**Background**

We build light stacker cranes for chilled and damp stores, where crates stand one deep on both sides of the aisle. We need the telescopic fork that takes them off the shelf and puts them back, 120 a year.

**Goals**

- Carry 65 kg, and pass a static proof load of 1.3 times that.
- Reach 1,000 mm from centre to either side, at 60 m/min empty and 35 m/min loaded.
- Stop within ±2 mm. The tip may sag 10 mm at full reach under full load.
- Make 40 moves an hour over two shifts.
- Survive a jam against a crate undamaged. Know side and reach after a jam or power cut, without moving.
- Hold position when power fails, and keep the load stage captive if its drive breaks.

**Constraints**

- Closed length: at most 1,000 mm.
- The fork bolts to two crossbeams with four M12 bolts, 100 mm apart across the fork and 840 mm along it. Between the beams, 760 mm is open, with room 100 mm below their tops and 250 mm either side of the centreline.
- The load face lies at most 135 mm above the beams.
- Shelf supports stand 160 mm apart. What enters between them may reach 65 mm below the load face.
- Crates have flat bases, 520 mm long in the direction of reach, and must not slide off.
- Mass: at most 65 kg.
- Condensation and splashes, but no jets. Running surfaces must not depend on paint.
- The crane's cabinet holds a 220 V servo drive and 24 V controls. The fork must unplug for exchange. Electrical equipment follows IEC 60204-1.
- Target price: €6,500 each at this volume.

**Design reasoning**

## Reaching further than the fork is long

A single moving stage 1,000 mm long would leave the base completely at 1,000 mm of reach. I therefore use a fixed base, a middle rail and a top stage, each 900 mm long. Each moving stage travels 500 mm on the one below, which leaves 400 mm of overlap.

The worst case is full reach, with the load's centre 1,000 mm out. The payload is 640 N, or 830 N at proof. The top stage adds about 15 kg and the rail about 18 kg.

The base followers stand 130, 150, 285, 420 and 440 mm either side of centre. If the end pairs take everything, the four leading followers carry (977 × 860 + 177 × 360) / 290 = 3.1 kN at proof, or 780 N each. Each 6 mm stud then sees 780 × 6.6 × 32 / (π × 6³) = 243 MPa. If tolerances leave only the outermost followers bearing, two carry (977 × 870 + 177 × 370) / 310 = 2.95 kN, or 1,480 N and 460 MPa each. The maker's limit for the stud must cover that, or thicker studs are needed.

## Choices that the shelf and the aisle decide

| Question | Chosen | Rejected | Why it loses |
|---|---|---|---|
| Moving the top stage | two leaf chains round sheaves in the rail | racks on base and top, with pinions in the rail | two more 900 mm toothed racks, against the price aim |
| Driving the rail | a row of gears under one rack | one pinion at mid-length | at 500 mm out, the rack's end is 50 mm past it |
| Sheave tread | 25.5 mm, 2.7 chain pitches | 5 pitches, as ISO 4347 asks | the rail grows about 21 mm; load face at 143 mm, depth in the shelf 79 mm |
| Motor | across the fork, under the base | beside the base, above the beams | an 80 mm motor doesn't fit the 64 mm between beams and moving parts |
| Base | two 10 mm plates, 12 mm apart | one solid bar of the same outline | about 7 kg more, and no room for gears |

## A rail that is both beam and track

The rail is 110 × 42 mm. Inward tracks run on the base followers, and outward tracks carry those of the top stage. Its second moment is about 400,000 mm⁴ where the leading base followers bear. Bending lowers the load's centre by 787 × 570² × 860 / (3 × 200,000 × 400,000) = 0.9 mm. With slope and 0.2 mm of track play, I estimate 3 mm at the tip. A rail half as deep has an eighth of the stiffness, and bending alone would exceed 10 mm at the tip.

Contact pressure sets the steel. A 780 N follower, 16 mm in diameter and touching its track over 9.2 mm, presses at 0.418 × √(780 × 200,000 / (9.2 × 8)) = 610 MPa. Annealed 304 starts to yield below the surface near 350 MPa. Tempered 420, with a yield of 600 MPa, stands about 1,000 MPa, which also covers the 840 MPa under a follower that carries 1,480 N.

PTFE blocks take side load, with 0.2 mm of play in each track.

## Handing the rack from gear to gear

Four rack gears stand at y = -117, -39, 79 and 196 mm. At either buffer at least one still meshes. They are spaced to meet the rack in phase, and its last five gaps at each end widen step by step so that it re-enters without load. Two idlers join the row and are the same 30-tooth piece, so one setup serves six places.

| Item | Needed | Available |
|---|---|---|
| Rail force, loaded, at 0.5 m/s² at the top | 85 N to accelerate + 0.03 × 5.7 kN friction = 255 N | 1.27 × 15 × 25/36 / 0.018 × 0.85 = 625 N; rated at 620 N, continuous |
| Motor speed at 60 m/min | 265 rpm at the pinion × 25/36 × 15 = 2,760 rpm | 3,000 rpm |
| Reducer torque | 24 N m when the limiter slips | 40 N m |
| Rack gear bearing | 2 × 926 / cos 20° = 2.0 kN at slip | 2.55 kN static |
| Pinion tooth | 926 / (9 × 2 × 0.31) = 166 MPa | 600 MPa yield before hardening |

The top needs no motor: the chains give it twice the rail's travel.

## Jams, overruns and a broken chain

The servo can peak at three times its rated torque, or 57 N m after the reducer. A friction limiter set to 24 N m protects the reducer. Its nut stands outside the cover, so it can be set with the cover on. In an open bore, splashes could change its slip torque. A cap on a gasket therefore closes the bore and comes off only to set the nut, the pinion shaft ends inside the cover, which needs no hole for it, and the disc springs are stainless. The 24 N m is to be tested wet and dry. An absolute encoder on the pinion shaft, behind the limiter, still knows the reach after a slip or power cut.

Cams open the travel switches about 4 mm past the stroke. At 520 mm the rail meets a polyurethane buffer that takes 22 J. The stages hold 14 J at the loaded speed and 10 J at the empty one. Keys under the top plate run in closed-ended grooves and catch the stage if a chain breaks.

## Cutting 120 a year from bar and sheet

At this volume I avoid castings and their patterns.

| Pieces | Material | Process and what it asks |
|---|---|---|
| Base plates, side bars, top plate | 304 | saw, mill; reamed follower holes in one pattern on plates and bars |
| Middle rail | 420, bought tempered | saw, mill from four sides; tracks run out at both ends |
| Rack | 420 | cut teeth, induction harden; a dowel slot takes up growth |
| Gears, pinion shaft | 420 | turn, hob, harden, grind |
| Sheave pins, buffer plungers | 420 | turn, harden; pins ground |
| Chain sheaves | 420 | turn |
| Chain and top anchors | 420 | mill |
| Feet, motor plate, cover, limiter cap, stops, cams, tensioner blocks | 304 | mill |
| Spacers, axles, sleeves, end washer | 303 | turn |
| Guide blocks | PTFE | mill |
| Load stops | 6061 | mill, anodise |
| Brackets, sensor flag | 304 sheet | laser, bend |
| Name plate | 5052 sheet | laser, paint |

Bought parts include forty cam followers, eight 6903 bearings, AL322 chains, buffers, servo motor with brake, reducer, limiter, encoder, sensor and switches.

## No wire on a moving stage

All electrical parts sit on the base. Six cables end at one socket bracket, and the base has its own earth wire. The motor's inlet is male, so the live cable from the drive ends in shrouded contacts. The two encoder sockets have 8 and 12 pins, so their plugs can't be swapped.

## Building it, and reaching what wears

1. Fit followers and blocks to plates and bars. Close the gear row between the plates, then add feet, switches and sensor.
2. Fit rack, sheaves and stops to the rail. Slide it on while the gears still turn freely.
3. Thread the chains with the top off. Add buffers and side bars, then the top plate.
4. Tension both chains equally. Fit the drive, set the limiter and cap it, connect the cables and zero both encoders.

Each chain anchor has 24 mm of adjustment, more than the two links (19 mm) by which a worn chain is shortened.

## Check against the brief

| Target | Verdict |
|---|---|
| 65 kg; proof 1.3 times | calculated at proof: rail 33 MPa of 600 MPa yield; studs 243 MPa, or 460 MPa at worst, not yet shown against the maker's limit; to be tested |
| Reach 1,000 mm each side | met: 2 × 500 mm |
| 60 and 35 m/min | met by calculation |
| ±2 mm | to be tested; five meshes × 0.1 mm × 2 give about 1 mm of backlash, to which the reducer's play and the chains' stretch have to be added |
| Sag 10 mm | estimated 3 mm; to be tested |
| 40 moves an hour, two shifts | motor within its continuous rating; chain life to be tested |
| Jam; position after a jam or power cut | limiter and absolute encoder provided; to be tested |
| Hold without power | spring brake provided; to be tested |
| Captive load stage | keys provided; to be tested |
| Closed length 1,000 mm | met: 900 mm |
| M12 pattern | met: 100 × 840 mm |
| Room between the beams | met: 80 mm below their tops, 216 mm to the side |
| Load face 135 mm | met: 122 mm |
| Shelf entry 160 wide, 65 deep | met: 145 and 58 mm |
| 520 mm crates | met along the reach, save in the overrun below: 536 mm between load stops; missed across it, where only friction, still to be tested, holds the crate; a guide rail from beam to beam on each side, placed once the buyer gives the crate's width, must hold it while the crane travels, and its mass counts toward the 65 kg |
| Mass 65 kg | estimated 58 kg without the guide rails, dampers and wipers, whose mass has to be worked out; to be weighed |
| Damp, no paint on running surfaces | bare stainless tracks; to be tested |
| Unplugs; IEC 60204-1 | sockets provided; conformity to be tested |
| €6,500 | not costed yet, which must be done before release; served by chains instead of racks, the shared gear and follower pattern, and bar and sheet stock |

Three more weak spots are still open:

- The small sheaves wear the chains faster, so chain wear is checked at each service. The chain maker must also agree to 2.7 pitches. If he doesn't, or the life test fails, the sheaves must grow, and the buyer must be asked for the higher load face and deeper shelf entry.
- The tracks have no wipers, and 420 resists rust less well than 304. Wipers must be added at the followers, and the rail needs a more rust-resistant tempered steel if 420 fails the damp test.
- A loaded fork run by mistake at the empty speed holds 42 J. The brake takes 23 J and the buffer 22 J, which leaves only 3 J for the brake's delay. A harder stop could throw the crate off, so the need to keep it on is missed here too. A hydraulic damper must replace each buffer and take alone all 42 J and the drive's push, up to 926 N before the limiter slips; its stroke, its room beside the base and its force on the stops have to be worked out.

The model that follows has no dampers, guide rails or wipers yet, and all three hold up its release.

design.py (build123d, millimetres) builds the pieces and their assembly, and ends with product, the parts list, where each made piece names the folder of its shop programs. Its other words: bodies: what moves as one, the first standing still; joins: how the copies of a body hold; joints: a tree, each at 0 in the pose drawn; flexible: thin and springy; stops: copies that meet at the end of a range; couples: gears, screws, belts and cables; followers: pushed along until they touch; cables: drawn only; order: each copy with the way it comes from, and how far; show: about six seconds of the product at work; stands: false if it is held, hung or bolted down; mounted: what a wall, door or bench holds; part_of: the larger machine; in_place: wound, tied or threaded where it sits; carries: the load of its use; yearly: how many are made in a year; spec: the ratings, loads, sizes and flows of such a product; drives: what moves each axis; tools: tool points with their payload; unit: two parts of one bought reducer or screw. Part 1 of 3:

FILE: design.py
"""Single-finger, single-deep telescopic fork of a stacker crane.

A servo motor turns a row of gears between the two base plates. They push the rack of the middle
rail, and two leaf chains round sheaves in the rail carry the top stage twice as far.
x runs across the fork and y along it; heights count from the top of the feet.
"""
import math

from build123d import *


# ---- Stages ----
LENGTH = 900  # base, middle rail and top alike
STROKE = 500  # working travel of each stage on the one below, either way
SPARE = 20  # past the travel switches, on to the buffers
TRAVEL = STROKE + SPARE
OUT = 100

# ---- Screw holes (ISO 261, ISO 273, ISO 4762, ISO 10642) ----
PITCH = {3: 0.5, 4: 0.7, 5: 0.8, 6: 1, 8: 1.25}
TAP_DRILL = {3: 2.5, 4: 3.3, 5: 4.2, 6: 5, 8: 6.8}
CLEAR = {3: 3.4, 4: 4.5, 5: 5.5, 6: 6.6, 8: 9}
COUNTERBORE = {4: (8, 4.5), 5: (10, 5.5), 6: (11, 6.5)}  # diameter, depth
COUNTERSINK = 2.24  # times the thread
HEAD_SUNK = 0.5  # cross screws and top screws lie so far under the face
CHIP_ROOM = 1.6  # pitches of drilled hole under a blind thread
LEAD_IN, EDGE_BREAK = 0.5, 0.3  # the square edges that a hand meets are broken too, by milling or tumbling


def both_ways(*places):
    return sorted(side * p for p in places for side in (-1, 1))


def pair(middle, spacing):
    return [middle - spacing / 2, middle + spacing / 2]


def square(circle, u=0, v=0):
    """Four holes on a bolt circle about (u, v), on its diagonals."""
    half = circle / 2 * math.cos(math.radians(45))
    return [(u + a * half, v + b * half) for a, b in ((-1, -1), (1, -1), (1, 1), (-1, 1))]


# ---- Cam followers and guide blocks: one pattern on base plates and side bars ----
ROLLER_D, ROLLER_W, ROLLER_WASHER, ROLLER_RACE = 16, 11, 0.6, 9  # CF6
STUD_D, STUD_PLAIN, STUD_LAND = 6, 7, 8  # the stud's plain shank lies wholly in the reamed land
NUT_H, NUT_SEAT = 3, 14  # ISO 4035 M6, with room for a thin-walled socket
STUD_L = STUD_LAND + NUT_H  # shortened from 16, to pass the rack
ROLLER_Z = 79
ROLLER_Y = both_ways(130, 150, 285, 420, 440)
BLOCK_L, BLOCK_H, BLOCK_T = 40, 14, 13.8  # 0.2 of side play in each track
BLOCK_NOSE = 2  # radius round the sliding face
BLOCK_SCREWS = 20
SHOULDER_D, SHOULDER_L, SHOULDER_M, SHOULDER_THREAD, SHOULDER_NECK = 4, 10, 3, 7, 1.5  # the blocks' screws tighten on steel, so the PTFE bears no preload
BLOCK_HOLE, BLOCK_RECESS = SHOULDER_D + 0.1, 8
BLOCK_Y = both_ways(100, 180, 255, 315, 390)
BLOCK_SCREW_Y = [y for middle in BLOCK_Y for y in pair(middle, BLOCK_SCREWS)]

# ---- Base ----
PLATE_T, PLATE_H, GAP = 10, 87, 12
BASE_X = GAP / 2 + PLATE_T  # outer faces
FOOT_W, FOOT_L, FOOT_T = 132, 60, 12
FOOT_Y = both_ways((LENGTH - FOOT_L) / 2)
FOOT_BOLT_D, FOOT_BOLT_SPAN = 13, 100  # for M12 bolts into the crane's carriage
FOOT_BOLTS = [(x, 0) for x in pair(0, FOOT_BOLT_SPAN)]
FOOT_SCREW_SPAN = 40
FOOT_SCREWS = [(x, y) for x in pair(0, GAP + PLATE_T) for y in pair(0, FOOT_SCREW_SPAN)]
FOOT_DOWELS = [(x, 0) for x in pair(0, GAP + PLATE_T)]
FOOT_THREAD, DOWEL_D, DOWEL_L, DOWEL_DEEP = 12, 5, 16, 9
SPACER_D, SPACER_Z = 24, 46
SPACERS = [(y, SPACER_Z) for y in both_ways(245, 420)]
NAME_L, NAME_H, NAME_T, NAME_AT = 100, 50, 0.8, (-329, 27.5)

# ---- Middle rail; its own heights count from its middle ----
RAIL_W, RAIL_H, RAIL_Z, RAIL_CHAMFER = 110, 42, 80, 2
TRACK_PLAY = 0.2
TRACK_TOP = ROLLER_Z + ROLLER_D / 2 - RAIL_Z
TRACK_LOW = TRACK_TOP - ROLLER_D - TRACK_PLAY
TRACK_IN, TRACK_OUT = 30, 44  # floors of the inward and outward tracks
RAMP_L, RAMP_H = 10, 2  # lead the rollers into the outward tracks
TRACK_LEAD, TRACK_LEAD_R = 1, 5  # the inward tracks' chamfer, and the radius it runs out with
TRACK_LEAD_W = 2 * (TRACK_IN - 3.2)
CHANNEL_W, CHANNEL_TOP = 36, 10
GROOVE_W, CHAIN_X, CHAIN_GROOVE = 10, 37.5, 8.5
STOP_X, STOP_GROOVE = 13, 4
SHEAVE_Y = 362
POCKET_L, POCKET_W, POCKET_R = 56, 10.5, 4.5  # round corners
POCKET_X = CHAIN_X + (GROOVE_W - POCKET_W) / 2
POCKET_DEEP, THROAT_W, THROAT_R = 11, 8, 3.5  # between the tracks the pocket narrows, to leave walls for the pin
SCREW_Y = [95 * (k - 4.5) for k in range(10)]  # rack and side bars
RACK_DOWEL_D, RACK_DOWEL_DEEP, RACK_DOWEL_Y = 4, 8, both_ways(285)

# ---- Rack and gear row ----
MODULE, PRESSURE_ANGLE, FACE = 2, 20, 9
BACKLASH = 0.05  # off each tooth: 0.1 in a mesh
RACK_W, RACK_H, RACK_THREAD = 8, 16, 8
RACK_PITCH = math.pi * MODULE
RACK_GAPS = 2 * round(LENGTH / 2 / RACK_PITCH)
ENTRY_GAPS, ENTRY_RELIEF = 5, 0.08  # toward each end the gaps widen step by step, so that the rack enters a gear without load
RACK_LINE = RAIL_Z + CHANNEL_TOP - RACK_H + MODULE
GEAR_TEETH, PINION_TEETH, TRANSFER_TEETH, LIMITER_TEETH = 30, 18, 25, 36
ROW_ANGLE = 54.57  # from upright, pinion to rack gear: all rack gears then meet the rack in phase
ROW_CENTRES = MODULE * (GEAR_TEETH + PINION_TEETH) / 2
ROW_STEP = ROW_CENTRES * math.sin(math.radians(ROW_ANGLE))
GEAR_Z = RACK_LINE - MODULE * GEAR_TEETH / 2
PINION_Z = GEAR_Z - ROW_CENTRES * math.cos(math.radians(ROW_ANGLE))
IDLER_ANGLE = 78.8  # likewise, for idlers of the rack gears' own size
IDLER_STEP = MODULE * GEAR_TEETH * math.sin(math.radians(IDLER_ANGLE))
IDLER_Z = GEAR_Z - MODULE * GEAR_TEETH * math.cos(math.radians(IDLER_ANGLE))
RACK_GEARS = [(-3 * ROW_STEP, GEAR_Z)] + [(k * IDLER_STEP - ROW_STEP, GEAR_Z) for k in (0, 2, 4)]
IDLERS = [(k * IDLER_STEP - ROW_STEP, IDLER_Z) for k in (1, 3)]
DRIVE_Y = -2 * ROW_STEP
BEARING = JOURNAL_D, BEARING_D, BEARING_W = 17, 30, 7  # 6903: static rating 2.55 kN, against 2 kN when the limiter slips
COLLAR_D, BEARING_WINDOW = 21, 26  # what bears on the inner ring, and on the outer
GEAR_HUB_D, GEAR_HUB_W, GEAR_SHOULDER = 40, 11, 1.5
GEAR_BEARING_AT = GEAR_SHOULDER - GEAR_HUB_W / 2
GEAR_CLIP_AT = GEAR_BEARING_AT + BEARING_W
GEAR_GROOVE_D, GEAR_GROOVE_W = 31.4, 1.3  # DIN 472, 30 x 1.2; spur teeth put no thrust on its hardened lip
AXLE_D, AXLE_PLAY = 10, 0.01  # g6: the inner ring stands still, clamped
AXLE_STEP = GEAR_BEARING_AT + 0.2  # the seat ends inside the ring
SHAFT_D, SHAFT_PASSAGE = 15, 27
JOURNAL = GAP / 2 + BEARING_W
SHAFT_GROOVE_D, CLIP_GROOVE_W = 14.3, 1.1  # DIN 471, 15 x 1
SLEEVE_PLAY, SLIP_FIT, PRESS_FIT = 0.2, 0.02, 0.01  # on the diameter; PRESS_FIT is k5 under a bearing, M6 round one
TIGHT_SEAT = 0.02  # under size: P7 round a dowel
DOWEL_PLAY, DOWEL_RUN = 0.05, 1  # across and along the slot for the second dowel of the rack and of the motor plate
KEY_W, KEY_IN_SHAFT, KEY_IN_HUB, SHAFT_KEY_L, REDUCER_KEY_L = 5, 3, 2.3, 16, 25  # DIN 6885

# ---- Transfer case; its own y counts from the drive's axes ----
CASE_W, CASE_TOP, CASE_LOW, CROWN_R = 100, 30, -92, 33
CROWN_FILLET = 7
MOTOR_PLATE_T, COVER_T, COVER_SKIN = 10, 20, 3
CASE_X = BASE_X + MOTOR_PLATE_T  # the seam
MOTOR_Z = PINION_Z - MODULE * (TRANSFER_TEETH + LIMITER_TEETH) / 2
COVER_BORE, COVER_CIRCLE, COVER_THREAD = 70, 90, 8
CAP_W, CAP_CORNER, CAP_FLANGE, CAP_GASKET = 80, 8, 3, 1  # keeps splashes off the limiter; taken off to set its nut
CAP_D, CAP_H, CAP_WALL = 50, 19, 2  # 2 clear of the end screw
ROOM_LOW_R, ROOM_TOP_R, ROOM_WAIST_R = 40, 29, 5  # round the two gears
COVER_SCREWS = [(y, z) for z in (CASE_LOW + 6, CASE_TOP - 6) for y in pair(0, CASE_W - 12)]
CASE_SCREWS = [(-22, 8), (22, 8), (15, 36), (-15, 36)]
CASE_DOWELS, CASE_DOWEL_DEEP = [(y, 9) for y in both_ways(36)], DOWEL_L - MOTOR_PLATE_T + 1
TRANSFER_X = 32  # middle of the two gears
HUB_D, HUB_L = 23, 10
SHAFT_SLEEVE_L = TRANSFER_X - FACE / 2 - HUB_L - JOURNAL
SHAFT_END = CASE_X + COVER_T - COVER_SKIN - 1  # inside the cover
SHAFT_KEY_X = TRANSFER_X - HUB_L / 2
END_WASHER_D, END_WASHER_T, END_WASHER_CHAMFER = 21.5, 5, 3

# ---- Torque limiter, reducer, servo motor ----
LIMITER_D, LIMITER_NUT_D = 55, 34
LIMITER_SLEEVE, LIMITER_BUSH, LINING_T = 25, 30, 2  # 24 N m takes 1.8 kN of clamp: 1.1 MPa on the linings
LINING_WEAR = 1.2  # the bush carries gear and linings, and ends so far short of the pressure ring
LIMITER_BACK, LIMITER_FRONT = 9.5, 25  # from the middle of its gear
LIMITER_ROOM, LIMITER_ROOM_DEEP = LIMITER_D + 2, 5  # for its flange, in the motor plate
PRESSURE_RING_T, DISC_D, DISC_T, DISC_H = 2.5, 50, 2.5, 3.6  # two nested discs DIN 2093 C 50
DISC_AT = FACE / 2 + LINING_T + PRESSURE_RING_T
TAB_GROOVE_W, TAB_GROOVE_DEEP = 4, 2.5  # the hub drives the pressure ring by two tabs, so that no torque reaches springs and nut
NUT_LOCK_M, NUT_LOCK_L, NUT_LOCK_AT, NUT_LOCK_ANGLE = 4, 4, 21, 45  # the set screw that keeps the nut as it is set
RATIO = 15
REDUCER_W, REDUCER_L = 60, 38
ADAPTER_L, ADAPTER_THREAD = 42, 14
REDUCER_PILOT, REDUCER_CIRCLE, DRIVE_SHAFT_D = 50, 70, 14  # 60 mm gearhead flange
REDUCER_SHOULDER = TRANSFER_X - LIMITER_BACK - BASE_X
REDUCER_END = TRANSFER_X + LIMITER_FRONT - BASE_X - 0.5
REDUCER_KEY_AT = (REDUCER_SHOULDER + REDUCER_END) / 2
MOTOR_W, MOTOR_FLANGE, MOTOR_L, ENCODER_L = 80, 8, 122, 30
MOTOR_PILOT, MOTOR_CIRCLE, MOTOR_SHAFT_L, MOTOR_KEY_AT = 70, 90, 30, 18  # 80 mm servo flange
MOTOR_X = REDUCER_L + ADAPTER_L - BASE_X
POWER_GLAND, ENCODER_GLAND, GLAND_OUT = 94, 137, 52

# ---- Stroke encoder on the pinion shaft, behind the limiter; its lengths count from the right plate ----
STUB_D, STUB_ROOT, STUB_END = 8, JOURNAL + 1, BASE_X + 18
CODER_D, CODER_FACE, CODER_END = 36, 10, 52
CODER_HUB_D, CODER_SHAFT_D, CODER_SET_AT = 16, 12, 5.5
CODER_GLAND, CODER_GLAND_OUT, CODER_GLAND_ANGLE = 42, 28, 30
TETHER_W, TETHER_T, TETHER_SCREWS = 10, 0.5, 46  # its spring coupling

# ---- Top stage ----
TOP_W, TOP_T = 145, 8
TOP_Z = RAIL_Z + RAIL_H / 2 + 1  # underside
BAR_T, BAR_H = 10, 42
BAR_X = TRACK_OUT + TRACK_IN - BASE_X  # inner faces
BAR_ROLLER_Z = RAIL_Z + TRACK_LOW + ROLLER_D / 2 - TOP_Z
BAR_THREAD = 10
TOP_SCREWS = [(x, y) for x in both_ways(BAR_X + BAR_T / 2) for y in SCREW_Y]
TENON_L, TENON_W, TENON_H, TENON_PLAY, TENON_SCREWS, TENON_THREAD = 28, 9, 4, 0.1, 14, 6  # anchors and stops are let into the plate
LOAD_STOP_L, LOAD_STOP_W, LOAD_STOP_H, LOAD_STOP_CHAMFER = 130, 30, 15, 5
LOAD_STOP_Y, LOAD_STOP_SCREWS = 283, [(x, 0) for x in pair(0, 74)]

# ---- Leaf chains AL322, sheaves and anchors; the left set, the right one is turned half round ----
LINK, LINK_H, LINK_WAIST, LINK_T, PIN_D, PIN_L = 9.525, 7.7, 6, 1.25, 3.58, 6.8
LINK_PLAY = 0.1
LINKS = 147
LINK_W = 4 * LINK_T + 2 * LINK_PLAY  # over the outer plates
CHAIN_R = 16.6  # pins round the sheave
SHEAVE_D, SHEAVE_RIM, SHEAVE_W, SHEAVE_TREAD = 2 * CHAIN_R - LINK_H, 29, THROAT_W - 0.4, LINK_W + 0.4  # its rims guide the plates, under the pins' ends
SHEAVE_PIN_D, BUSH_D, BUSH_L, BUSH_OVER = 8, 10, 6, 0.04  # ISO 3547, so much over size inside and out
PIN_JOURNAL_D = SHEAVE_PIN_D - SLIP_FIT  # f7: the bush closes to its nominal bore as it is pressed in
PIN_HEAD_D, PIN_TIP_D, PIN_TIGHT, PIN_SUNK = 12, 6, 0.025, 0.2  # head and tip each press into their own wall; the journal stops on the inner one
OUTER_WALL, INNER_WALL = TRACK_OUT - CHAIN_X - THROAT_W / 2, CHAIN_X - THROAT_W / 2 - TRACK_IN
CHAIN_CLIP, BUFFER_CLIP, CLIP_PLAY = (2.3, 6, 0.6), (8, 16, 1), 0.05  # DIN 6799: groove, outside, thickness
TONGUE_T, TONGUE_L, TONGUE_NOSE, TONGUE_HOLE = 2.5, 9, 4, 3.6  # takes the chain's end link
TOP_PIN_Y = 322
TOP_ANCHOR_H, TOP_ANCHOR_Y = 9, TONGUE_L - TONGUE_NOSE + TENON_L / 2  # its middle from the pin
ANCHOR_RELIEF = 0.3  # its shoulder stays clear of the top plate, so that the tenon alone seats
WRAP = math.pi / (2 * math.asin(LINK / 2 / CHAIN_R))  # links round the sheave
UPPER_RUN = TOP_PIN_Y + OUT + SHEAVE_Y
BASE_PIN_Y = (LINKS - WRAP) * LINK - UPPER_RUN - SHEAVE_Y + OUT
ANCHOR_T, ANCHOR_L, FINGER_L, FINGER_TOP = 8, 73, 22, 3.6
TENSION_Z, TENSION_H = 37, 22
TENSION_T = CHAIN_X - ANCHOR_T / 2 - BASE_X
TENSION_BACK, LUG_L, LUG_T = 24, 10, 11  # the lug for the jack screw
JACK_X, JACK_L = BASE_X - CHAIN_X - 1, 45
CLAMP_Y, TENSION_SCREW_Y = [23, 57], [-4, 40]  # from the pin
TAKE_UP, LET_BACK = 20, 4  # more than the two links by which a worn chain is shortened
ANCHOR_DROP = RAIL_Z - CHAIN_R - TENSION_Z

# ---- End stops ----
# The stages hold 14 J at the loaded speed of 35 m/min, and 10 J at the empty one of 60 m/min; a buffer alone takes 22 J, at 3.5 kN.
# From the travel switch on, the brake takes 23 J more through the limiter.
BUFFER_D, BUFFER_BORE, BUFFER_FREE, BUFFER_GIVE = 25, 10.5, 40, 12  # ISO 10069-1
BUFFER_L = BUFFER_FREE - 0.5  # as fitted
BUFFER_OUT, BUFFER_Z = 16, 43  # its axis, with room to bulge beside the plate and under the rail
STRIKER_D, STRIKER_T, STEM_D, STEM_TAIL = 28, 6, 10, 4  # the guided plunger that spreads the blow over the buffer's face
TOP_STOP_H = 8.5  # catches the top if a chain breaks
STOP_GROOVE_END = TRAVEL + BUFFER_GIVE - LOAD_STOP_Y + TENON_L / 2
RAIL_STOP_L, RAIL_STOP_W, RAIL_STOP_H, RAIL_STOP_SCREWS = 26, 13, 9.5, 13
RAIL_STOP_X, RAIL_STOP_Y, RAIL_THREAD = 25.5, 425, 6.2
NOTCH_L, NOTCH_H = RAIL_STOP_L + TENON_PLAY, 2.5  # across the rail's lip: its shoulder takes the blow
BASE_STOP_L, BASE_STOP_T, BASE_STOP_SPAN = 36, 24, (-17, 9)  # below and above the buffer's axis
BASE_STOP_SCREWS, BASE_STOP_DOWELS = [(y, -11) for y in pair(0, 22)], [(y, 3) for y in pair(0, 24)]
BASE_STOP_HOLE = DOWEL_D + DOWEL_PLAY  # in the base plate: a slip fit, so that both dowels go in and share the blow
BASE_STOP_Y = TRAVEL - RAIL_STOP_Y + STRIKER_T + BUFFER_L + (RAIL_STOP_L + BASE_STOP_L) / 2
STEM_L = BUFFER_L + BASE_STOP_L  # to its clip

SHEET_T, SHEET_CORNER = 3, 2
SHELF_Z, LEG_TOP, LEG_SCREW_Z = 24, 49, 41
M12_HOLE = 12.5
SWITCH_X, SWITCH_Y = 50.5, -160
SWITCH_SHELF, SWITCH_BRACKET_W, SWITCH_BRACKET_Y, SWITCH_SLOT, SWITCH_SCREWS = 49, 60, -172, 26, 26
SWITCH_W, SWITCH_H, SWITCH_FRONT, SWITCH_BACK, SWITCH_CAP, SWITCH_BUSH = 17, 33, 41, 12, 11, 22
SWITCH_NUT, SENSOR_NUT = (14, 2), (17, 4)  # across flats, thickness
SWITCH_Z = SHELF_Z - SHEET_T - SWITCH_NUT[1]
BOOT_D, BOOT_L, BOOT_DROP = 20, 15, 36
TERMINAL_ROOM = pair(0, SWITCH_W - 4), (4 - SWITCH_FRONT, SWITCH_BACK - 4), (-SWITCH_H, 6 - SWITCH_H)
PLUNGER_D, PLUNGER_TRAVEL = 8, 2.5
CAM_L, CAM_W, CAM_H, CAM_FOOT, CAM_FLAT, CAM_RAMP, CAM_SCREWS = 78, 9, 7, 3, 28, 10, 64
CAM_Y = SWITCH_Y + STROKE + 7 + CAM_FLAT / 2  # trips about 4 past the stroke, and holds until the buffer is spent
CAM_HOLES = [(side * SWITCH_X, -side * y) for side in (-1, 1) for y in pair(CAM_Y, CAM_SCREWS)]
PLUNGER_TOP = RAIL_Z - RAIL_H / 2 - CAM_H + PLUNGER_TRAVEL - SWITCH_Z
SENSOR_X, SENSOR_TOP, SENSOR_L, SENSOR_CAP = 65, 53.5, 66, 7
SENSOR_SHELF, SENSOR_BRACKET_W, SENSOR_SCREWS = 59, 36, 20
FLAG_T, FLAG_W, FLAG_H, FLAG_FOOT, FLAG_Z = 2, 40, 31, 13, 56
FLAG_SCREW_Z, FLAG_SLOT_TOP = [12, 19], 26  # above the flag's underside
FLAG_SCREWS = [(0, FLAG_Z + z - TOP_Z) for z in FLAG_SCREW_Z]
PANEL_W, PANEL_H, PANEL_LEG, PANEL_Y, PANEL_Z = 65, 80, 36, 290, 8
PANEL_SCREWS = [(-26, z) for z in (4, 30)]
SIGNALS_AT, POWER_AT = [(20.5, -2), (45, -27), (45, -2), (20.5, -27), (52, 24)], (23, 24)  # two switches, sensor, two encoders; motor
SOCKET_THREAD, POWER_THREAD, SOCKET_TAIL, SOCKET_NECK, SOCKET_PLAY = 16, 20, 10, 8, 0.3
POWER_PIN_D, POWER_PIN_L, POWER_PIN_SUNK, EARTH_PIN_LEAD = 1, 7, 3, 1.5  # the earth pin makes first and breaks last
CABLE_D, ENCODER_CABLE_D, POWER_CABLE_D, EARTH_WIRE_D = 4, 6, 9, 2.8
LOOM_D = 16  # five cables side by side
CLIP_Y, LOOM_Y, CLIP_Z, CLIP_EAR, CLIP_T = [-145, -10], [120, 212], 10, 8, 1.2
CLIP_SCREWS = [(y, CLIP_Z + d / 2 + CLIP_EAR) for d, ys in ((CABLE_D, CLIP_Y), (LOOM_D, LOOM_Y)) for y in ys]
EARTH_AT, EARTH_LUG_L, EARTH_LUG_T = (232, 33), 16, 0.8


# ---- Modelling aids ----
def on(face, level, points):
    """Places on a face that looks along "+X", "-Z" and so on; the points give the other two coordinates in x, y, z order."""
    k = "XYZ".index(face[1])
    normal = [0, 0, 0]
    normal[k] = int(face[0] + "1")
    along = (1, 0, 0) if k == 1 else (0, 1, 0)
    return [Plane((*p[:k], level, *p[k:]), x_dir=along, z_dir=tuple(normal)).location for p in points]


def outward(side):
    return "+X" if side > 0 else "-X"


def block(x, y, z, mode=Mode.ADD):
    """A block between two values on each axis."""
    with Locations((sum(x) / 2, sum(y) / 2, sum(z) / 2)):
        Box(abs(x[1] - x[0]), abs(y[1] - y[0]), abs(z[1] - z[0]), mode=mode)


def disc(d, z0, z1, mode=Mode.ADD):
    with Locations((0, 0, (z0 + z1) / 2)):
        Cylinder(d / 2, abs(z1 - z0), mode=mode)


def half_section(*corners):
    """Half the section of a turned piece, from (diameter, z) corners."""
    with BuildSketch(Plane.XZ) as section:
        Polygon(*[(d / 2, z) for d, z in corners], align=None)
    return section.sketch


def hexagon(across, z):
    with BuildSketch(Plane.XY.offset(z)) as outline:
        RegularPolygon(across / 2, 6, major_radius=False)
    return outline.sketch


def drilled(places, d, depth):
    with Locations(places):
        Hole(d / 2, depth)


def seat(places, d, depth, lead=LEAD_IN):
    """A fitting bore with its lead-in."""
    with Locations(places):
        CounterSinkHole(d / 2, d / 2 + lead, depth, 90)


def dowel_slot(face, level, at, d):
    with BuildSketch(Plane(on(face, level, [at])[0])) as slot:
        SlotCenterToCenter(DOWEL_RUN, d + DOWEL_PLAY)
    return slot.sketch


def hole_and_slot(face, level, points, d, depth):
    """For two dowels in line along the fork: the hole sets the place, and the slot only the direction."""
    hole, slot = points
    seat(on(face, level, [hole]), d, depth)
    extrude(dowel_slot(face, level, slot, d), amount=-depth, mode=Mode.SUBTRACT)
    extrude(dowel_slot(face, level, slot, d + 2 * LEAD_IN), amount=-LEAD_IN, taper=45, mode=Mode.SUBTRACT)


def tapped(places, m, depth, blind=False):
    drilled(places, m, depth)
    if blind:
        drilled(places, TAP_DRILL[m], depth + CHIP_ROOM * PITCH[m])


def counterbored(places, m, depth):
    with Locations(places):
        CounterBoreHole(CLEAR[m] / 2, COUNTERBORE[m][0] / 2, COUNTERBORE[m][1], depth)


def countersunk(places, m, depth, under=0):
    with Locations(places):
        CounterSinkHole(CLEAR[m] / 2, COUNTERSINK * m / 2 + under, depth, 90)


def gear_outline(teeth):
    """Involute spur teeth; one points along +x."""
    pitch = MODULE * teeth / 2
    base, root, tip = pitch * math.cos(math.radians(PRESSURE_ANGLE)), pitch - 1.25 * MODULE, pitch + MODULE
    start = max(base, root)

    def involute(r):
        roll = math.acos(min(base / r, 1))
        return math.tan(roll) - roll

    def flank(r, k, side):
        a = 2 * math.pi * k / teeth + side * ((math.pi * MODULE / 2 - BACKLASH) / 2 / pitch + involute(pitch) - involute(r))
        return r * math.cos(a), r * math.sin(a)

    radii = [start + (tip - start) * share for share in (0, 0.1, 0.3, 0.6, 1)]
    with BuildSketch() as outline:
        with BuildLine():
            for k in range(teeth):
                for side in (-1, 1):
                    Spline(*[flank(r, k, side) for r in radii])
                    if root < base:
                        Line(flank(root, k, side), flank(base, k, side))
                RadiusArc(flank(tip, k, -1), flank(tip, k, 1), -tip)
                RadiusArc(flank(root, k, 1), flank(root, k + 1, -1), -root)
        make_face()
    return outline.sketch


def angle_section(plane, t, long_leg, short_leg):
    """Sheet bent square at an inner radius of t. The outer corner is the origin; the legs' signs give their ways."""
    u, v = math.copysign(t, long_leg), math.copysign(t, short_leg)
    with BuildSketch(plane) as section:
        Polygon((0, 0), (long_leg, 0), (long_leg, v), (u, v), (u, short_leg), (0, short_leg), align=None)
        fillet(section.vertices().sort_by_distance((u, v, 0))[0], t)
        fillet(section.vertices().sort_by_distance((0, 0, 0))[0], 2 * t)
    return section.sketch


def roller_row(face, level, z, thickness):
    """Stud holes with their nut seats, and the guide blocks' threads, from the face that the nuts lie in."""
    with Locations(on(face, level, [(y, z) for y in ROLLER_Y])):
        CounterBoreHole(STUD_D / 2, NUT_SEAT / 2, thickness - STUD_LAND, thickness)
    tapped(on(face, level, [(y, z) for y in BLOCK_SCREW_Y]), SHOULDER_M, thickness)


# ---- Base ----
def make_foot():
    with BuildPart() as foot:
        with BuildSketch():
            Rectangle(FOOT_W, FOOT_L)
        extrude(amount=-FOOT_T)
        seat(on("+Z", 0, FOOT_BOLTS), FOOT_BOLT_D, FOOT_T)
        counterbored(on("-Z", -FOOT_T, FOOT_SCREWS), 5, FOOT_T)
        seat(on("-Z", -FOOT_T, FOOT_DOWELS), DOWEL_D - TIGHT_SEAT, FOOT_T)
    return foot.part


def under_base_stop(side, points):
    return [(-side * (BASE_STOP_Y + y), BUFFER_Z + z) for y, z in points]


def plate_threads(side):
    """Tapped holes through a base plate by size, besides those of the guide blocks. Side -1 is the drive's."""
    threads = {5: under_base_stop(side, BASE_STOP_SCREWS) + [(-side * y, LEG_SCREW_Z) for y in pair(SWITCH_BRACKET_Y, SWITCH_SCREWS)],
               6: [(-side * (BASE_PIN_Y + y), TENSION_Z) for y in TENSION_SCREW_Y]}
    if side < 0:
        threads[5] += [(y, LEG_SCREW_Z) for y in pair(0, SENSOR_SCREWS)]
        threads[6] += [(DRIVE_Y + y, z) for y, z in CASE_SCREWS]
    else:
        threads[5] += [(PANEL_Y + y, PANEL_Z + z) for y, z in PANEL_SCREWS] + CLIP_SCREWS + [EARTH_AT]
        threads[3] = [(y, PINION_Z) for y in pair(DRIVE_Y, TETHER_SCREWS)]
        threads[8] = SPACERS
    return threads


def base_plate(side):
    """The inner face lies at x = 0."""
    inner = outward(-side)
    with BuildPart() as plate:
        block((0, side * PLATE_T), pair(0, LENGTH), (0, PLATE_H))
        roller_row(inner, 0, ROLLER_Z, PLATE_T)
        seat(on(inner, 0, RACK_GEARS + IDLERS), AXLE_D, PLATE_T)
        seat(on(inner, 0, [(DRIVE_Y, PINION_Z)]), BEARING_D - PRESS_FIT, BEARING_W)
        drilled(on(inner, 0, [(DRIVE_Y, PINION_Z)]), BEARING_WINDOW, PLATE_T)
        drilled(on(inner, 0, under_base_stop(side, BASE_STOP_DOWELS)), BASE_STOP_HOLE, PLATE_T)
        for m, points in plate_threads(side).items():
            tapped(on(inner, 0, points), m, PLATE_T)
        if side < 0:
            countersunk(on("-X", -PLATE_T, SPACERS), 8, PLATE_T, HEAD_SUNK)
            hole_and_slot("-X", -PLATE_T, [(DRIVE_Y + y, z) for y, z in CASE_DOWELS], DOWEL_D, CASE_DOWEL_DEEP)
        middle = side * PLATE_T / 2
        tapped(on("-Z", 0, [(middle, y) for foot in FOOT_Y for y in pair(foot, FOOT_SCREW_SPAN)]), 5, FOOT_THREAD, blind=True)
        seat(on("-Z", 0, [(middle, y) for y in FOOT_Y]), DOWEL_D, DOWEL_DEEP + 1)
    return plate.part


def make_left_plate():
    return base_plate(-1)


def make_right_plate():
    return base_plate(1)


def sleeve(d, bore, length, edge=EDGE_BREAK):
    with BuildPart() as ring:
        with BuildSketch():
            Circle(d / 2)
            Circle(bore / 2, mode=Mode.SUBTRACT)
        extrude(amount=length)
        if edge:
            chamfer(ring.edges().filter_by(GeomType.CIRCLE), edge)
    return ring.part


def make_spacer():
    return sleeve(SPACER_D, CLEAR[8], GAP)


def make_name_plate():
    with BuildPart() as plate:
        with BuildSketch():
            RectangleRounded(NAME_L, NAME_H, SHEET_CORNER)
        extrude(amount=NAME_T)
    return plate.part


def make_guide_block():
    with BuildPart() as guide:
        with BuildSketch():
            Rectangle(BLOCK_L, BLOCK_H)
        extrude(amount=BLOCK_T)
        fillet(guide.edges().group_by(Axis.Z)[-1], BLOCK_NOSE)
        with Locations(on("+Z", BLOCK_T, [(x, 0) for x in pair(0, BLOCK_SCREWS)])):
            CounterBoreHole(BLOCK_HOLE / 2, BLOCK_RECESS / 2, BLOCK_T - SHOULDER_L)
    return guide.part


def make_base_stop():
    """Its face on the base plate lies at x = 0, the buffer's axis at z = 0."""
    with BuildPart() as stop:
        block((0, -BASE_STOP_T), pair(0, BASE_STOP_L), BASE_STOP_SPAN)
        seat(on("-Y", -BASE_STOP_L / 2, [(-BUFFER_OUT, 0)]), STEM_D + SLEEVE_PLAY, BASE_STOP_L)
        counterbored(on("-X", -BASE_STOP_T, BASE_STOP_SCREWS), 5, BASE_STOP_T)
        seat(on("+X", 0, BASE_STOP_DOWELS), DOWEL_D - TIGHT_SEAT, DOWEL_DEEP)
    return stop.part


def make_buffer_plunger():
    """Its head bears on the buffer at z = 0."""
    groove, _, clip = BUFFER_CLIP
    a, b = STEM_L, STEM_L + clip + CLIP_PLAY
    with BuildPart() as plunger:
        disc(STRIKER_D, -STRIKER_T, 0)
        disc(STEM_D, 0, STEM_L + STEM_TAIL)
        chamfer(plunger.edges().group_by(Axis.Z)[0], EDGE_BREAK)
        chamfer(plunger.edges().group_by(Axis.Z)[-1], LEAD_IN)
        revolve(half_section((groove, a), (STRIKER_D, a), (STRIKER_D, b), (groove, b)), Axis.Z, mode=Mode.SUBTRACT)
    return plunger.part


def make_rail_stop():
    with BuildPart() as stop:
        with BuildSketch():
            Rectangle(RAIL_STOP_L, RAIL_STOP_W)
        extrude(amount=RAIL_STOP_H)
        counterbored(on("+Z", RAIL_STOP_H, [(x, 0) for x in pair(0, RAIL_STOP_SCREWS)]), 4, RAIL_STOP_H)
    return stop.part


# ---- Gear row; each piece turns about its own z ----
def make_rack_gear():
    """Its bearing lies between a shoulder and a circlip. The idlers are the same piece."""
    hub = GEAR_HUB_W / 2
    with BuildPart() as gear:
        extrude(gear_outline(GEAR_TEETH), amount=FACE / 2, both=True)
        disc(GEAR_HUB_D, -hub, hub)
        Hole(BEARING_WINDOW / 2)
        seat(on("+Z", hub, [(0, 0)]), BEARING_D - PRESS_FIT, GEAR_HUB_W - GEAR_SHOULDER, EDGE_BREAK)
        disc(GEAR_GROOVE_D, GEAR_CLIP_AT, GEAR_CLIP_AT + GEAR_GROOVE_W, Mode.SUBTRACT)
    return gear.part


def make_gear_axle():
    with BuildPart() as axle:
        disc(JOURNAL_D - AXLE_PLAY, AXLE_STEP, GEAR_CLIP_AT)
        chamfer(axle.edges().sort_by(Axis.Z)[0], EDGE_BREAK)
        disc(COLLAR_D, GEAR_CLIP_AT, GAP / 2)
        disc(AXLE_D - AXLE_PLAY, -BASE_X, BASE_X)
        chamfer(axle.edges().group_by(Axis.Z)[0] + axle.edges().group_by(Axis.Z)[-1], LEAD_IN)
    return axle.part


def make_axle_sleeve():
    return sleeve(COLLAR_D, AXLE_D + SLEEVE_PLAY, GAP / 2 + GEAR_BEARING_AT)


def keyseat(d, z, length):
    with BuildSketch(Plane.YZ.offset(d / 2 - KEY_IN_SHAFT)) as outline:
        with Locations((0, z)):
            SlotOverall(length, KEY_W, rotation=90)
    return outline.sketch


def make_pinion_shaft():
    groove = -TRANSFER_X - FACE / 2
    with BuildPart() as shaft:
        disc(JOURNAL_D + PRESS_FIT, -JOURNAL, STUB_ROOT)
        chamfer(shaft.edges().filter_by(GeomType.CIRCLE), EDGE_BREAK)
        disc(STUB_D - AXLE_PLAY, 0, STUB_END)
        chamfer(shaft.edges().sort_by(Axis.Z)[-1], LEAD_IN)
        disc(SHAFT_D - SLIP_FIT, -SHAFT_END, 0)
        chamfer(shaft.edges().sort_by(Axis.Z)[0], LEAD_IN)
        disc(COLLAR_D, -GAP / 2, GAP / 2)
        extrude(gear_outline(PINION_TEETH), amount=FACE / 2, both=True)
        revolve(half_section((SHAFT_GROOVE_D, groove), (SHAFT_GROOVE_D, groove - CLIP_GROOVE_W), (SHAFT_D + 1, groove - CLIP_GROOVE_W), (SHAFT_D + 1, groove)), Axis.Z, mode=Mode.SUBTRACT)
        extrude(keyseat(SHAFT_D, -SHAFT_KEY_X, SHAFT_KEY_L), amount=KEY_W, mode=Mode.SUBTRACT)
    return shaft.part


def make_shaft_sleeve():
    return sleeve(COLLAR_D, SHAFT_D + SLEEVE_PLAY, SHAFT_SLEEVE_L)


def make_transfer_gear():
    with BuildPart() as gear:
        extrude(gear_outline(TRANSFER_TEETH), amount=FACE / 2, both=True)
        disc(HUB_D, 0, FACE / 2 + HUB_L)
        seat(on("+Z", FACE / 2 + HUB_L, [(0, 0)]), SHAFT_D, FACE + HUB_L)
        block((0, SHAFT_D / 2 + KEY_IN_HUB), pair(0, KEY_W), (-FACE, FACE + HUB_L), Mode.SUBTRACT)
    return gear.part


def make_limiter_gear():
    with BuildPart() as gear:
        extrude(gear_outline(LIMITER_TEETH), amount=FACE / 2, both=True)
        seat(on("+Z", FACE / 2, [(0, 0)]), LIMITER_BUSH, FACE)
    return gear.part


def make_end_washer():
    with BuildPart() as washer:
        disc(END_WASHER_D, 0, END_WASHER_T)
        chamfer(washer.edges().sort_by(Axis.Z)[-1], END_WASHER_CHAMFER)
        countersunk(on("+Z", END_WASHER_T, [(0, 0)]), 5, END_WASHER_T)
    return washer.part


# ---- Transfer case; the face toward the base lies at x = 0 ----
def case_outline():
    with BuildSketch(Plane.YZ) as outline:
        with Locations((0, (CASE_TOP + CASE_LOW) / 2)):
            Rectangle(CASE_W, CASE_TOP - CASE_LOW)
        with Locations((0, PINION_Z)):
            Circle(CROWN_R)
        fillet(outline.vertices().filter_by(lambda v: abs(v.Y - CASE_TOP) < 0.01 and abs(v.X) < CROWN_R), CROWN_FILLET)
    return outline.sketch


def gear_room():
    with BuildSketch(Plane.YZ) as room:
        with Locations((0, MOTOR_Z)):
            Circle(ROOM_LOW_R)
        with Locations((0, PINION_Z)):
            Circle(ROOM_TOP_R)
        fillet(room.vertices().filter_by(lambda v: MOTOR_Z + 1 < v.Y < PINION_Z - 1), ROOM_WAIST_R)
    return room.sketch


def make_motor_plate():
    t = MOTOR_PLATE_T
    with BuildPart() as plate:
        extrude(case_outline(), amount=t, dir=(-1, 0, 0))
        seat(on("+X", 0, [(0, MOTOR_Z)]), REDUCER_PILOT, t)
        drilled(on("-X", -t, [(0, MOTOR_Z)]), LIMITER_ROOM, LIMITER_ROOM_DEEP)
        drilled(on("+X", 0, [(0, PINION_Z)]), SHAFT_PASSAGE, t)
        counterbored(on("-X", -t, square(REDUCER_CIRCLE, 0, MOTOR_Z)), 5, t)
        counterbored(on("-X", -t, CASE_SCREWS), 6, t)
        seat(on("-X", -t, CASE_DOWELS), DOWEL_D - TIGHT_SEAT, t)
        tapped(on("-X", -t, COVER_SCREWS), 5, t)
    return plate.part


def make_gear_cover():
    with BuildPart() as cover:
        extrude(case_outline(), amount=COVER_T, dir=(-1, 0, 0))
        extrude(gear_room(), amount=COVER_T - COVER_SKIN, dir=(-1, 0, 0), mode=Mode.SUBTRACT)
        drilled(on("+X", 0, [(0, MOTOR_Z)]), COVER_BORE, COVER_T)
        drilled(on("+X", 0, COVER_SCREWS), CLEAR[5], COVER_T)
        tapped(on("-X", -COVER_T, square(COVER_CIRCLE, 0, MOTOR_Z)), 4, COVER_THREAD, blind=True)
    return cover.part


def make_limiter_cap():
    """Its face on the gasket lies at z = 0."""
    with BuildPart() as cap:
        with BuildSketch():
            RectangleRounded(CAP_W, CAP_W, CAP_CORNER)
        extrude(amount=CAP_FLANGE)
        disc(CAP_D, 0, CAP_H)
        chamfer(cap.edges().sort_by(Axis.Z)[-1], EDGE_BREAK)
        disc(CAP_D - 2 * CAP_WALL, 0, CAP_H - CAP_WALL, Mode.SUBTRACT)
        drilled(on("+Z", CAP_FLANGE, square(COVER_CIRCLE)), CLEAR[4], CAP_FLANGE)
    return cap.part


# ---- Middle stage ----
def stop_groove(side):
    """Open at one end of the rail."""
    with BuildSketch(Plane.XY.offset(RAIL_H / 2)) as groove:
        with Locations((side * STOP_X, side * (STOP_GROOVE_END - LENGTH / 2 - GROOVE_W) / 2)):
            SlotOverall(STOP_GROOVE_END + LENGTH / 2 + GROOVE_W, GROOVE_W, rotation=90)
    return groove.sketch


def sheave_pocket(side, z=0):
    with BuildSketch(Plane.XY.offset(z)) as pocket:
        with Locations((side * POCKET_X, side * SHEAVE_Y)):
            RectangleRounded(POCKET_W, POCKET_L, POCKET_R)
    return pocket.sketch


def sheave_throat(side):
    with BuildSketch() as throat:
        with Locations((side * CHAIN_X, side * SHEAVE_Y)):
            RectangleRounded(THROAT_W, POCKET_L - 2, THROAT_R)
    return throat.sketch


def make_middle_rail():
    w, h = RAIL_W / 2, RAIL_H / 2
    near, far = pair(CHAIN_X, GROOVE_W)
    with BuildPart() as rail:
        with BuildSketch(Plane.XZ):
            Polygon((0, CHANNEL_TOP), (CHANNEL_W / 2, CHANNEL_TOP), (CHANNEL_W / 2, TRACK_TOP), (TRACK_IN, TRACK_TOP), (TRACK_IN, TRACK_LOW),
                    (CHANNEL_W / 2, TRACK_LOW), (CHANNEL_W / 2, -h), (near, -h), (near, CHAIN_GROOVE - h), (far, CHAIN_GROOVE - h), (far, -h), (w, -h),
                    (w, TRACK_LOW), (TRACK_OUT, TRACK_LOW), (TRACK_OUT, TRACK_TOP), (w, TRACK_TOP), (w, h - RAIL_CHAMFER), (w - RAIL_CHAMFER, h),
                    (far, h), (far, h - CHAIN_GROOVE), (near, h - CHAIN_GROOVE), (near, h), (0, h), align=None)
            mirror(about=Plane.YZ)
        extrude(amount=LENGTH / 2, both=True)
        for level, way in ((TRACK_TOP, 1), (TRACK_LOW, -1)):
            with BuildSketch(Plane.XY.offset(level - way * TRACK_LEAD)):
                with Locations([(0, y) for y in both_ways(LENGTH / 2 + TRACK_LEAD_R - TRACK_LEAD)]):
                    SlotCenterToCenter(TRACK_LEAD_W, 2 * TRACK_LEAD_R)
            extrude(amount=way * 2 * TRACK_LEAD, taper=45, mode=Mode.SUBTRACT)
        for side in (-1, 1):
            with BuildSketch(Plane.YZ.offset(side * TRACK_OUT)):  # ramps
                with Locations((0, (TRACK_TOP + TRACK_LOW) / 2)):
                    with PolarLocations((LENGTH - RAMP_L) / 2, 2):
                        Trapezoid(TRACK_TOP - TRACK_LOW + 2 * RAMP_H, RAMP_L, math.degrees(math.atan2(RAMP_L, RAMP_H)), rotation=90)
            extrude(amount=side * (w - TRACK_OUT), mode=Mode.SUBTRACT)
            extrude(stop_groove(side), amount=-STOP_GROOVE, mode=Mode.SUBTRACT)
            for face in (-1, 1):
                extrude(sheave_pocket(side, face * h), amount=-face * POCKET_DEEP, mode=Mode.SUBTRACT)
            extrude(sheave_throat(side), amount=h, both=True, mode=Mode.SUBTRACT)
            for x, d, wall in ((TRACK_OUT, PIN_HEAD_D, OUTER_WALL), (TRACK_IN + INNER_WALL, PIN_TIP_D, INNER_WALL)):
                seat(on(outward(side), side * x, [(side * SHEAVE_Y, 0)]), d - PIN_TIGHT, wall, EDGE_BREAK)
            block((0, side * CHAIN_X), pair(side * RAIL_STOP_Y, NOTCH_L), (-h, NOTCH_H - h), Mode.SUBTRACT)
            tapped(on("-Z", NOTCH_H - h, [(side * RAIL_STOP_X, side * y) for y in pair(RAIL_STOP_Y, RAIL_STOP_SCREWS)]), 4, RAIL_THREAD, blind=True)
        tapped(on("-Z", -h, CAM_HOLES), 3, RAIL_THREAD, blind=True)
        counterbored(on("+Z", h, [(0, y) for y in SCREW_Y]), 5, h)
        seat(on("+Z", h, [(0, y) for y in RACK_DOWEL_Y]), RACK_DOWEL_D - TIGHT_SEAT, h)
    return rail.part


def rack_gaps():
    """Runs of like gaps: their middle, their number and how much they are widened. A tooth stands at mid-length."""
    full = RACK_GAPS - 2 * ENTRY_GAPS
    return [(0, full, BACKLASH)] + [(y, 1, BACKLASH + k * ENTRY_RELIEF) for k in range(1, ENTRY_GAPS + 1) for y in both_ways((full / 2 + k - 0.5) * RACK_PITCH)]


def make_rack():
    """Its back lies at z = 0."""
    slope = math.tan(math.radians(PRESSURE_ANGLE))
    with BuildPart() as rack:
        with BuildSketch(Plane.YZ):
            Rectangle(LENGTH, RACK_H, align=(Align.CENTER, Align.MAX))
            for middle, gaps, wider in rack_gaps():
                half = RACK_PITCH / 4 + wider / 2
                mouth, floor = half + MODULE * slope, half - 1.25 * MODULE * slope
                with Locations((middle, -RACK_H)):
                    with GridLocations(RACK_PITCH, 0, gaps, 1):
                        Polygon((-mouth, 0), (mouth, 0), (floor, 2.25 * MODULE), (-floor, 2.25 * MODULE), align=None, mode=Mode.SUBTRACT)
        extrude(amount=RACK_W / 2, both=True)
        tapped(on("+Z", 0, [(0, y) for y in SCREW_Y]), 5, RACK_THREAD, blind=True)
        hole_and_slot("+Z", 0, [(0, y) for y in RACK_DOWEL_Y], RACK_DOWEL_D, RACK_DOWEL_DEEP)
    return rack.part


def make_chain_sheave():
    with BuildPart() as sheave:
        disc(SHEAVE_RIM, -SHEAVE_W / 2, SHEAVE_W / 2)
        chamfer(sheave.edges().filter_by(GeomType.CIRCLE), EDGE_BREAK)
        a, b = pair(0, SHEAVE_TREAD)
        revolve(half_section((SHEAVE_D, a), (SHEAVE_RIM + 1, a), (SHEAVE_RIM + 1, b), (SHEAVE_D, b)), Axis.Z, mode=Mode.SUBTRACT)
        seat(on("+Z", SHEAVE_W / 2, [(0, 0)]), BUSH_D, SHEAVE_W)
    return sheave.part


def make_sheave_pin():
    """About the middle of its journal; the head lies toward -z."""
    a, b = pair(0, THROAT_W)
    with BuildPart() as pin:
        disc(PIN_HEAD_D, a - OUTER_WALL + PIN_SUNK, a)
        chamfer(pin.edges().sort_by(Axis.Z)[-1], EDGE_BREAK)
        for d, end in ((PIN_JOURNAL_D, b), (PIN_TIP_D, b + INNER_WALL - PIN_SUNK)):
            disc(d, a, end)
            chamfer(pin.edges().sort_by(Axis.Z)[-1], EDGE_BREAK)
    return pin.part


def cam_outline():
    foot = CAM_FLAT / 2 + CAM_RAMP
    with BuildSketch(Plane.XZ) as outline:
        Polygon((-CAM_L / 2, 0), (CAM_L / 2, 0), (CAM_L / 2, CAM_FOOT), (foot, CAM_FOOT), (CAM_FLAT / 2, CAM_H), (-CAM_FLAT / 2, CAM_H), (-foot, CAM_FOOT), (-CAM_L / 2, CAM_FOOT), align=None)
        fillet(outline.vertices().filter_by(lambda v: abs(v.X) < foot + 1), 8)
    return outline.sketch


def make_switch_cam():
    with BuildPart() as cam:
        extrude(cam_outline(), amount=CAM_W / 2, both=True)
        countersunk(on("+Z", CAM_FOOT, [(x, 0) for x in pair(0, CAM_SCREWS)]), 3, CAM_FOOT)
    return cam.part


# ---- Chain ends; each anchor's origin is its chain pin ----
def make_tensioner_block():
    """Its face on the base plate lies at x = 0, the chain pin at y = 0."""
    with BuildPart() as tensioner:
        block((0, -TENSION_T), (-TENSION_BACK, ANCHOR_L - TONGUE_NOSE), pair(0, TENSION_H))
        block((0, -TENSION_T - LUG_T), (-TENSION_BACK, LUG_L - TENSION_BACK), pair(0, TENSION_H))
        counterbored(on("-X", -TENSION_T, [(y, 0) for y in TENSION_SCREW_Y]), 6, TENSION_T)
        tapped(on("-X", -TENSION_T, [(y, 0) for y in CLAMP_Y]), 6, TENSION_T)
        tapped(on("-Y", -TENSION_BACK, [(JACK_X, 0)]), 6, LUG_L)
    return tensioner.part


def anchor_outline():
    low, high = pair(-ANCHOR_DROP, TENSION_H)
    front = -TONGUE_NOSE
    with BuildSketch(Plane.YZ) as outline:
        Polygon((front, low), (front + ANCHOR_L, low), (front + ANCHOR_L, high), (front + FINGER_L, high), (front + FINGER_L, FINGER_TOP), (front, FINGER_TOP), align=None)
        fillet(outline.vertices().sort_by_distance((front + FINGER_L, high, 0))[0], 7)
    return outline.sketch


def tongue_room(side):
    """Room for a plate of the chain's end link."""
    size = TONGUE_L + 7
    with BuildSketch(Plane.YZ.offset(side * TONGUE_T / 2)) as room:
        with Locations((TONGUE_L - TONGUE_NOSE, TONGUE_NOSE - TONGUE_L)):
            RectangleRounded(size, size, POCKET_R, align=(Align.MAX, Align.MIN))
    return room.sketch


def take_up_slot(y):
    with BuildSketch(Plane.YZ) as slot:
        with Locations((y + (LET_BACK - TAKE_UP) / 2, -ANCHOR_DROP)):
            SlotCenterToCenter(TAKE_UP + LET_BACK, CLEAR[6])
    return slot.sketch


def make_chain_anchor():
    with BuildPart() as anchor:
        extrude(anchor_outline(), amount=ANCHOR_T / 2, both=True)
        for side in (-1, 1):
            extrude(tongue_room(side), amount=side * ANCHOR_T, mode=Mode.SUBTRACT)
        for y in CLAMP_Y:
            extrude(take_up_slot(y), amount=ANCHOR_T, both=True, mode=Mode.SUBTRACT)
        seat(on("+X", TONGUE_T / 2, [(0, 0)]), TONGUE_HOLE, TONGUE_T, EDGE_BREAK)
    return anchor.part


def tenon(at=(0, 0), z=0, play=0):
    """The round-ended key by which a stop or an anchor sits in the top plate."""
    with BuildSketch(Plane.XY.offset(z)) as outline:
        with Locations(at):
            SlotOverall(TENON_L + play, TENON_W + play, rotation=90)
    return outline.sketch

def make_top_anchor():
    top = TOP_Z - RAIL_Z - CHAIN_R
    low, shoulder = top - TOP_ANCHOR_H, top - ANCHOR_RELIEF
    with BuildPart() as anchor:
        block(pair(0, TENON_W), pair(TOP_ANCHOR_Y, TENON_L), (low, shoulder))
        extrude(tenon((0, TOP_ANCHOR_Y), shoulder), amount=ANCHOR_RELIEF + TENON_H)
        chamfer(anchor.edges().group_by(Axis.Z)[-1], LEAD_IN)
        block(pair(0, TONGUE_T), (-TONGUE_NOSE, TONGUE_L), (low, shoulder))
        seat(on("+X", TONGUE_T / 2, [(0, 0)]), TONGUE_HOLE, TONGUE_T, EDGE_BREAK)
        tapped(on("+Z", top + TENON_H, [(0, y) for y in pair(TOP_ANCHOR_Y, TENON_SCREWS)]), 4, TENON_THREAD, blind=True)
    return anchor.part


# ---- Top stage ----
TOP_ANCHORS = [(side * CHAIN_X, -side * (TOP_PIN_Y + TOP_ANCHOR_Y)) for side in (-1, 1)]
TOP_STOPS = [(side * STOP_X, -side * LOAD_STOP_Y) for side in (-1, 1)]
TENON_HOLES = [(x, y) for x, middle in TOP_ANCHORS + TOP_STOPS for y in pair(middle, TENON_SCREWS)]
LOAD_STOP_HOLES = [(x, y) for y in both_ways(LOAD_STOP_Y) for x, _ in LOAD_STOP_SCREWS]


def make_top_plate():
    with BuildPart() as plate:
        with BuildSketch():
            Rectangle(TOP_W, LENGTH)
        extrude(amount=TOP_T)
        countersunk(on("+Z", TOP_T, TOP_SCREWS), 5, TOP_T, HEAD_SUNK)
        countersunk(on("+Z", TOP_T, TENON_HOLES), 4, TOP_T)
        tapped(on("+Z", TOP_T, LOAD_STOP_HOLES), 5, TOP_T)
        for at in TOP_ANCHORS + TOP_STOPS:
            extrude(tenon(at, play=TENON_PLAY), amount=TENON_H, mode=Mode.SUBTRACT)
    return plate.part


def make_side_bar():
    """The left bar, its inner face at x = 0 and its top at z = 0; turned half round it is the right one."""
    with BuildPart() as bar:
        block((0, -BAR_T), pair(0, LENGTH), (0, -BAR_H))
        roller_row("-X", -BAR_T, BAR_ROLLER_Z, BAR_T)
        tapped(on("+Z", 0, [(-BAR_T / 2, y) for y in SCREW_Y]), 5, BAR_THREAD, blind=True)
        tapped(on("-X", -BAR_T, FLAG_SCREWS), 3, BAR_T)
    return bar.part


def make_top_stop():
    with BuildPart() as stop:
        extrude(tenon(), amount=TOP_STOP_H)
        chamfer(stop.edges().group_by(Axis.Z)[-1], LEAD_IN)
        tapped(on("+Z", TOP_STOP_H, [(0, y) for y in pair(0, TENON_SCREWS)]), 4, TOP_STOP_H)
    return stop.part


def make_load_stop():
    with BuildPart() as stop:
        with BuildSketch():
            Rectangle(LOAD_STOP_L, LOAD_STOP_W)
        extrude(amount=LOAD_STOP_H)
        chamfer(stop.edges().group_by(Axis.Z)[-1], LOAD_STOP_CHAMFER)
        counterbored(on("+Z", LOAD_STOP_H, LOAD_STOP_SCREWS), 5, LOAD_STOP_H)
    return stop.part


# ---- Sheet metal; the origin is the middle of the bend's outer corner ----
def shelf_bracket(reach, width, screws, opening_x, slot):
    low = SHELF_Z - SHEET_T
    with BuildPart() as bracket:
        extrude(angle_section(Plane.XZ, SHEET_T, -reach, LEG_TOP - low), amount=width / 2, both=True)
        fillet(bracket.edges().filter_by(Axis.Z).group_by(Axis.X)[0] + bracket.edges().filter_by(Axis.X).group_by(Axis.Z)[-1], SHEET_CORNER)
        drilled(on("+X", 0, [(y, LEG_SCREW_Z - low) for y in pair(0, screws)]), CLEAR[5], SHEET_T)
        with BuildSketch():
            with Locations((BASE_X - opening_x, 0)):
                SlotCenterToCenter(slot, M12_HOLE, rotation=90) if slot else Circle(M12_HOLE / 2)
        extrude(amount=SHEET_T, mode=Mode.SUBTRACT)
    return bracket.part


def make_switch_bracket():
    return shelf_bracket(SWITCH_SHELF, SWITCH_BRACKET_W, SWITCH_SCREWS, SWITCH_X, SWITCH_SLOT)


def make_sensor_bracket():
    return shelf_bracket(SENSOR_SHELF, SENSOR_BRACKET_W, SENSOR_SCREWS, SENSOR_X, 0)


def make_sensor_flag():
    with BuildPart() as flag:
        extrude(angle_section(Plane.XZ, FLAG_T, FLAG_FOOT, FLAG_H), amount=FLAG_W / 2, both=True)
        fillet(flag.edges().filter_by(Axis.Z).group_by(Axis.X)[-1] + flag.edges().filter_by(Axis.X).group_by(Axis.Z)[-1], SHEET_CORNER)
        with BuildSketch(Plane.YZ):
            with Locations((0, (FLAG_SCREW_Z[0] + FLAG_SLOT_TOP) / 2)):
                SlotCenterToCenter(FLAG_SLOT_TOP - FLAG_SCREW_Z[0], CLEAR[3], rotation=90)
        extrude(amount=FLAG_T, mode=Mode.SUBTRACT)
    return flag.part


def make_socket_bracket():
    with BuildPart() as bracket:
        extrude(angle_section(Plane.XY, SHEET_T, PANEL_W, -PANEL_LEG), amount=PANEL_H / 2, both=True)
        fillet(bracket.edges().filter_by(Axis.Y).group_by(Axis.X)[-1] + bracket.edges().filter_by(Axis.X).group_by(Axis.Y)[0], SHEET_CORNER)
        drilled(on("-X", 0, PANEL_SCREWS), CLEAR[5], SHEET_T)
        drilled(on("+Y", 0, SIGNALS_AT), SOCKET_THREAD + SOCKET_PLAY, SHEET_T)
        drilled(on("+Y", 0, [POWER_AT]), POWER_THREAD + SOCKET_PLAY, SHEET_T)
    return bracket.part


# ---- Bought: fasteners and bearings ----
def shank(m, length):
    tip = min(0.12 * m, max(0.6, 0.1 * m))
    return [(m, tip - length), (m - 2 * tip, -length), (0, -length)]


def make_cap_screw(m, length):
    head, key = {4: (7, 3), 5: (8.5, 4), 6: (10, 5)}[m]
    with BuildPart() as screw:
        revolve(half_section((0, m), (0.9 * head, m), (head, 0.9 * m), (head, 0), (m, 0), *shank(m, length)), Axis.Z)
        extrude(hexagon(key, m), amount=-0.55 * m, mode=Mode.SUBTRACT)
    return screw.part


def make_countersunk_screw(m, length):
    head, key = COUNTERSINK * m, {3: 2, 4: 2.5, 5: 3, 8: 5}[m]
    with BuildPart() as screw:
        revolve(half_section((0, 0), (head, 0), (m, (m - head) / 2), *shank(m, length)), Axis.Z)
        extrude(hexagon(key, 0), amount=-0.44 * m, mode=Mode.SUBTRACT)
    return screw.part


def make_button_screw(m, length):
    head, high, key = 1.9 * m, 0.55 * m, {3: 2, 5: 3}[m]
    with BuildPart() as screw:
        with BuildSketch(Plane.XZ):
            with BuildLine():
                Polyline((head / 2, 0.15 * high), (head / 2, 0), (m / 2, 0), *[(d / 2, z) for d, z in shank(m, length)], (0, high), (0.22 * head, high))
                RadiusArc((0.22 * head, high), (head / 2, 0.15 * high), 0.6 * head)
            make_face()
        revolve(axis=Axis.Z)
        extrude(hexagon(key, high), amount=-0.6 * high, mode=Mode.SUBTRACT)
    return screw.part


def make_nut(m, across, thickness):
    corner = across / math.cos(math.radians(30))
    rise = min(0.06 * across, 0.2 * thickness)
    with BuildPart() as nut:
        revolve(half_section((m, 0), (0.98 * across, 0), (corner + 0.1, rise), (corner + 0.1, thickness - rise), (0.98 * across, thickness), (m, thickness)), Axis.Z)
        extrude(hexagon(across, 0), amount=thickness, mode=Mode.INTERSECT)
    return nut.part


def make_jack_screw():
    with BuildPart() as screw:
        revolve(half_section((0, 0), (6, 0), *shank(6, JACK_L)), Axis.Z)
        extrude(hexagon(10, 0), amount=4)
    return screw.part


def make_shoulder_screw():
    """Its shoulder seats on z = 0."""
    head, top, neck = 7, SHOULDER_L + 3, 2.2
    with BuildPart() as screw:
        revolve(half_section((0, top), (head - 0.6, top), (head, top - 0.3), (head, SHOULDER_L), (SHOULDER_D, SHOULDER_L), (SHOULDER_D, 0), (neck, 0),
                             (neck, -SHOULDER_NECK), (SHOULDER_M, -SHOULDER_NECK), *shank(SHOULDER_M, SHOULDER_THREAD)), Axis.Z)
        extrude(hexagon(2, top), amount=-1.5, mode=Mode.SUBTRACT)
    return screw.part


def make_set_screw(m, length):
    with BuildPart() as screw:
        revolve(half_section((0, 0), (m, 0), *shank(m, length)), Axis.Z)
        extrude(hexagon(m / 2, 0), amount=-0.4 * length, mode=Mode.SUBTRACT)
    return screw.part
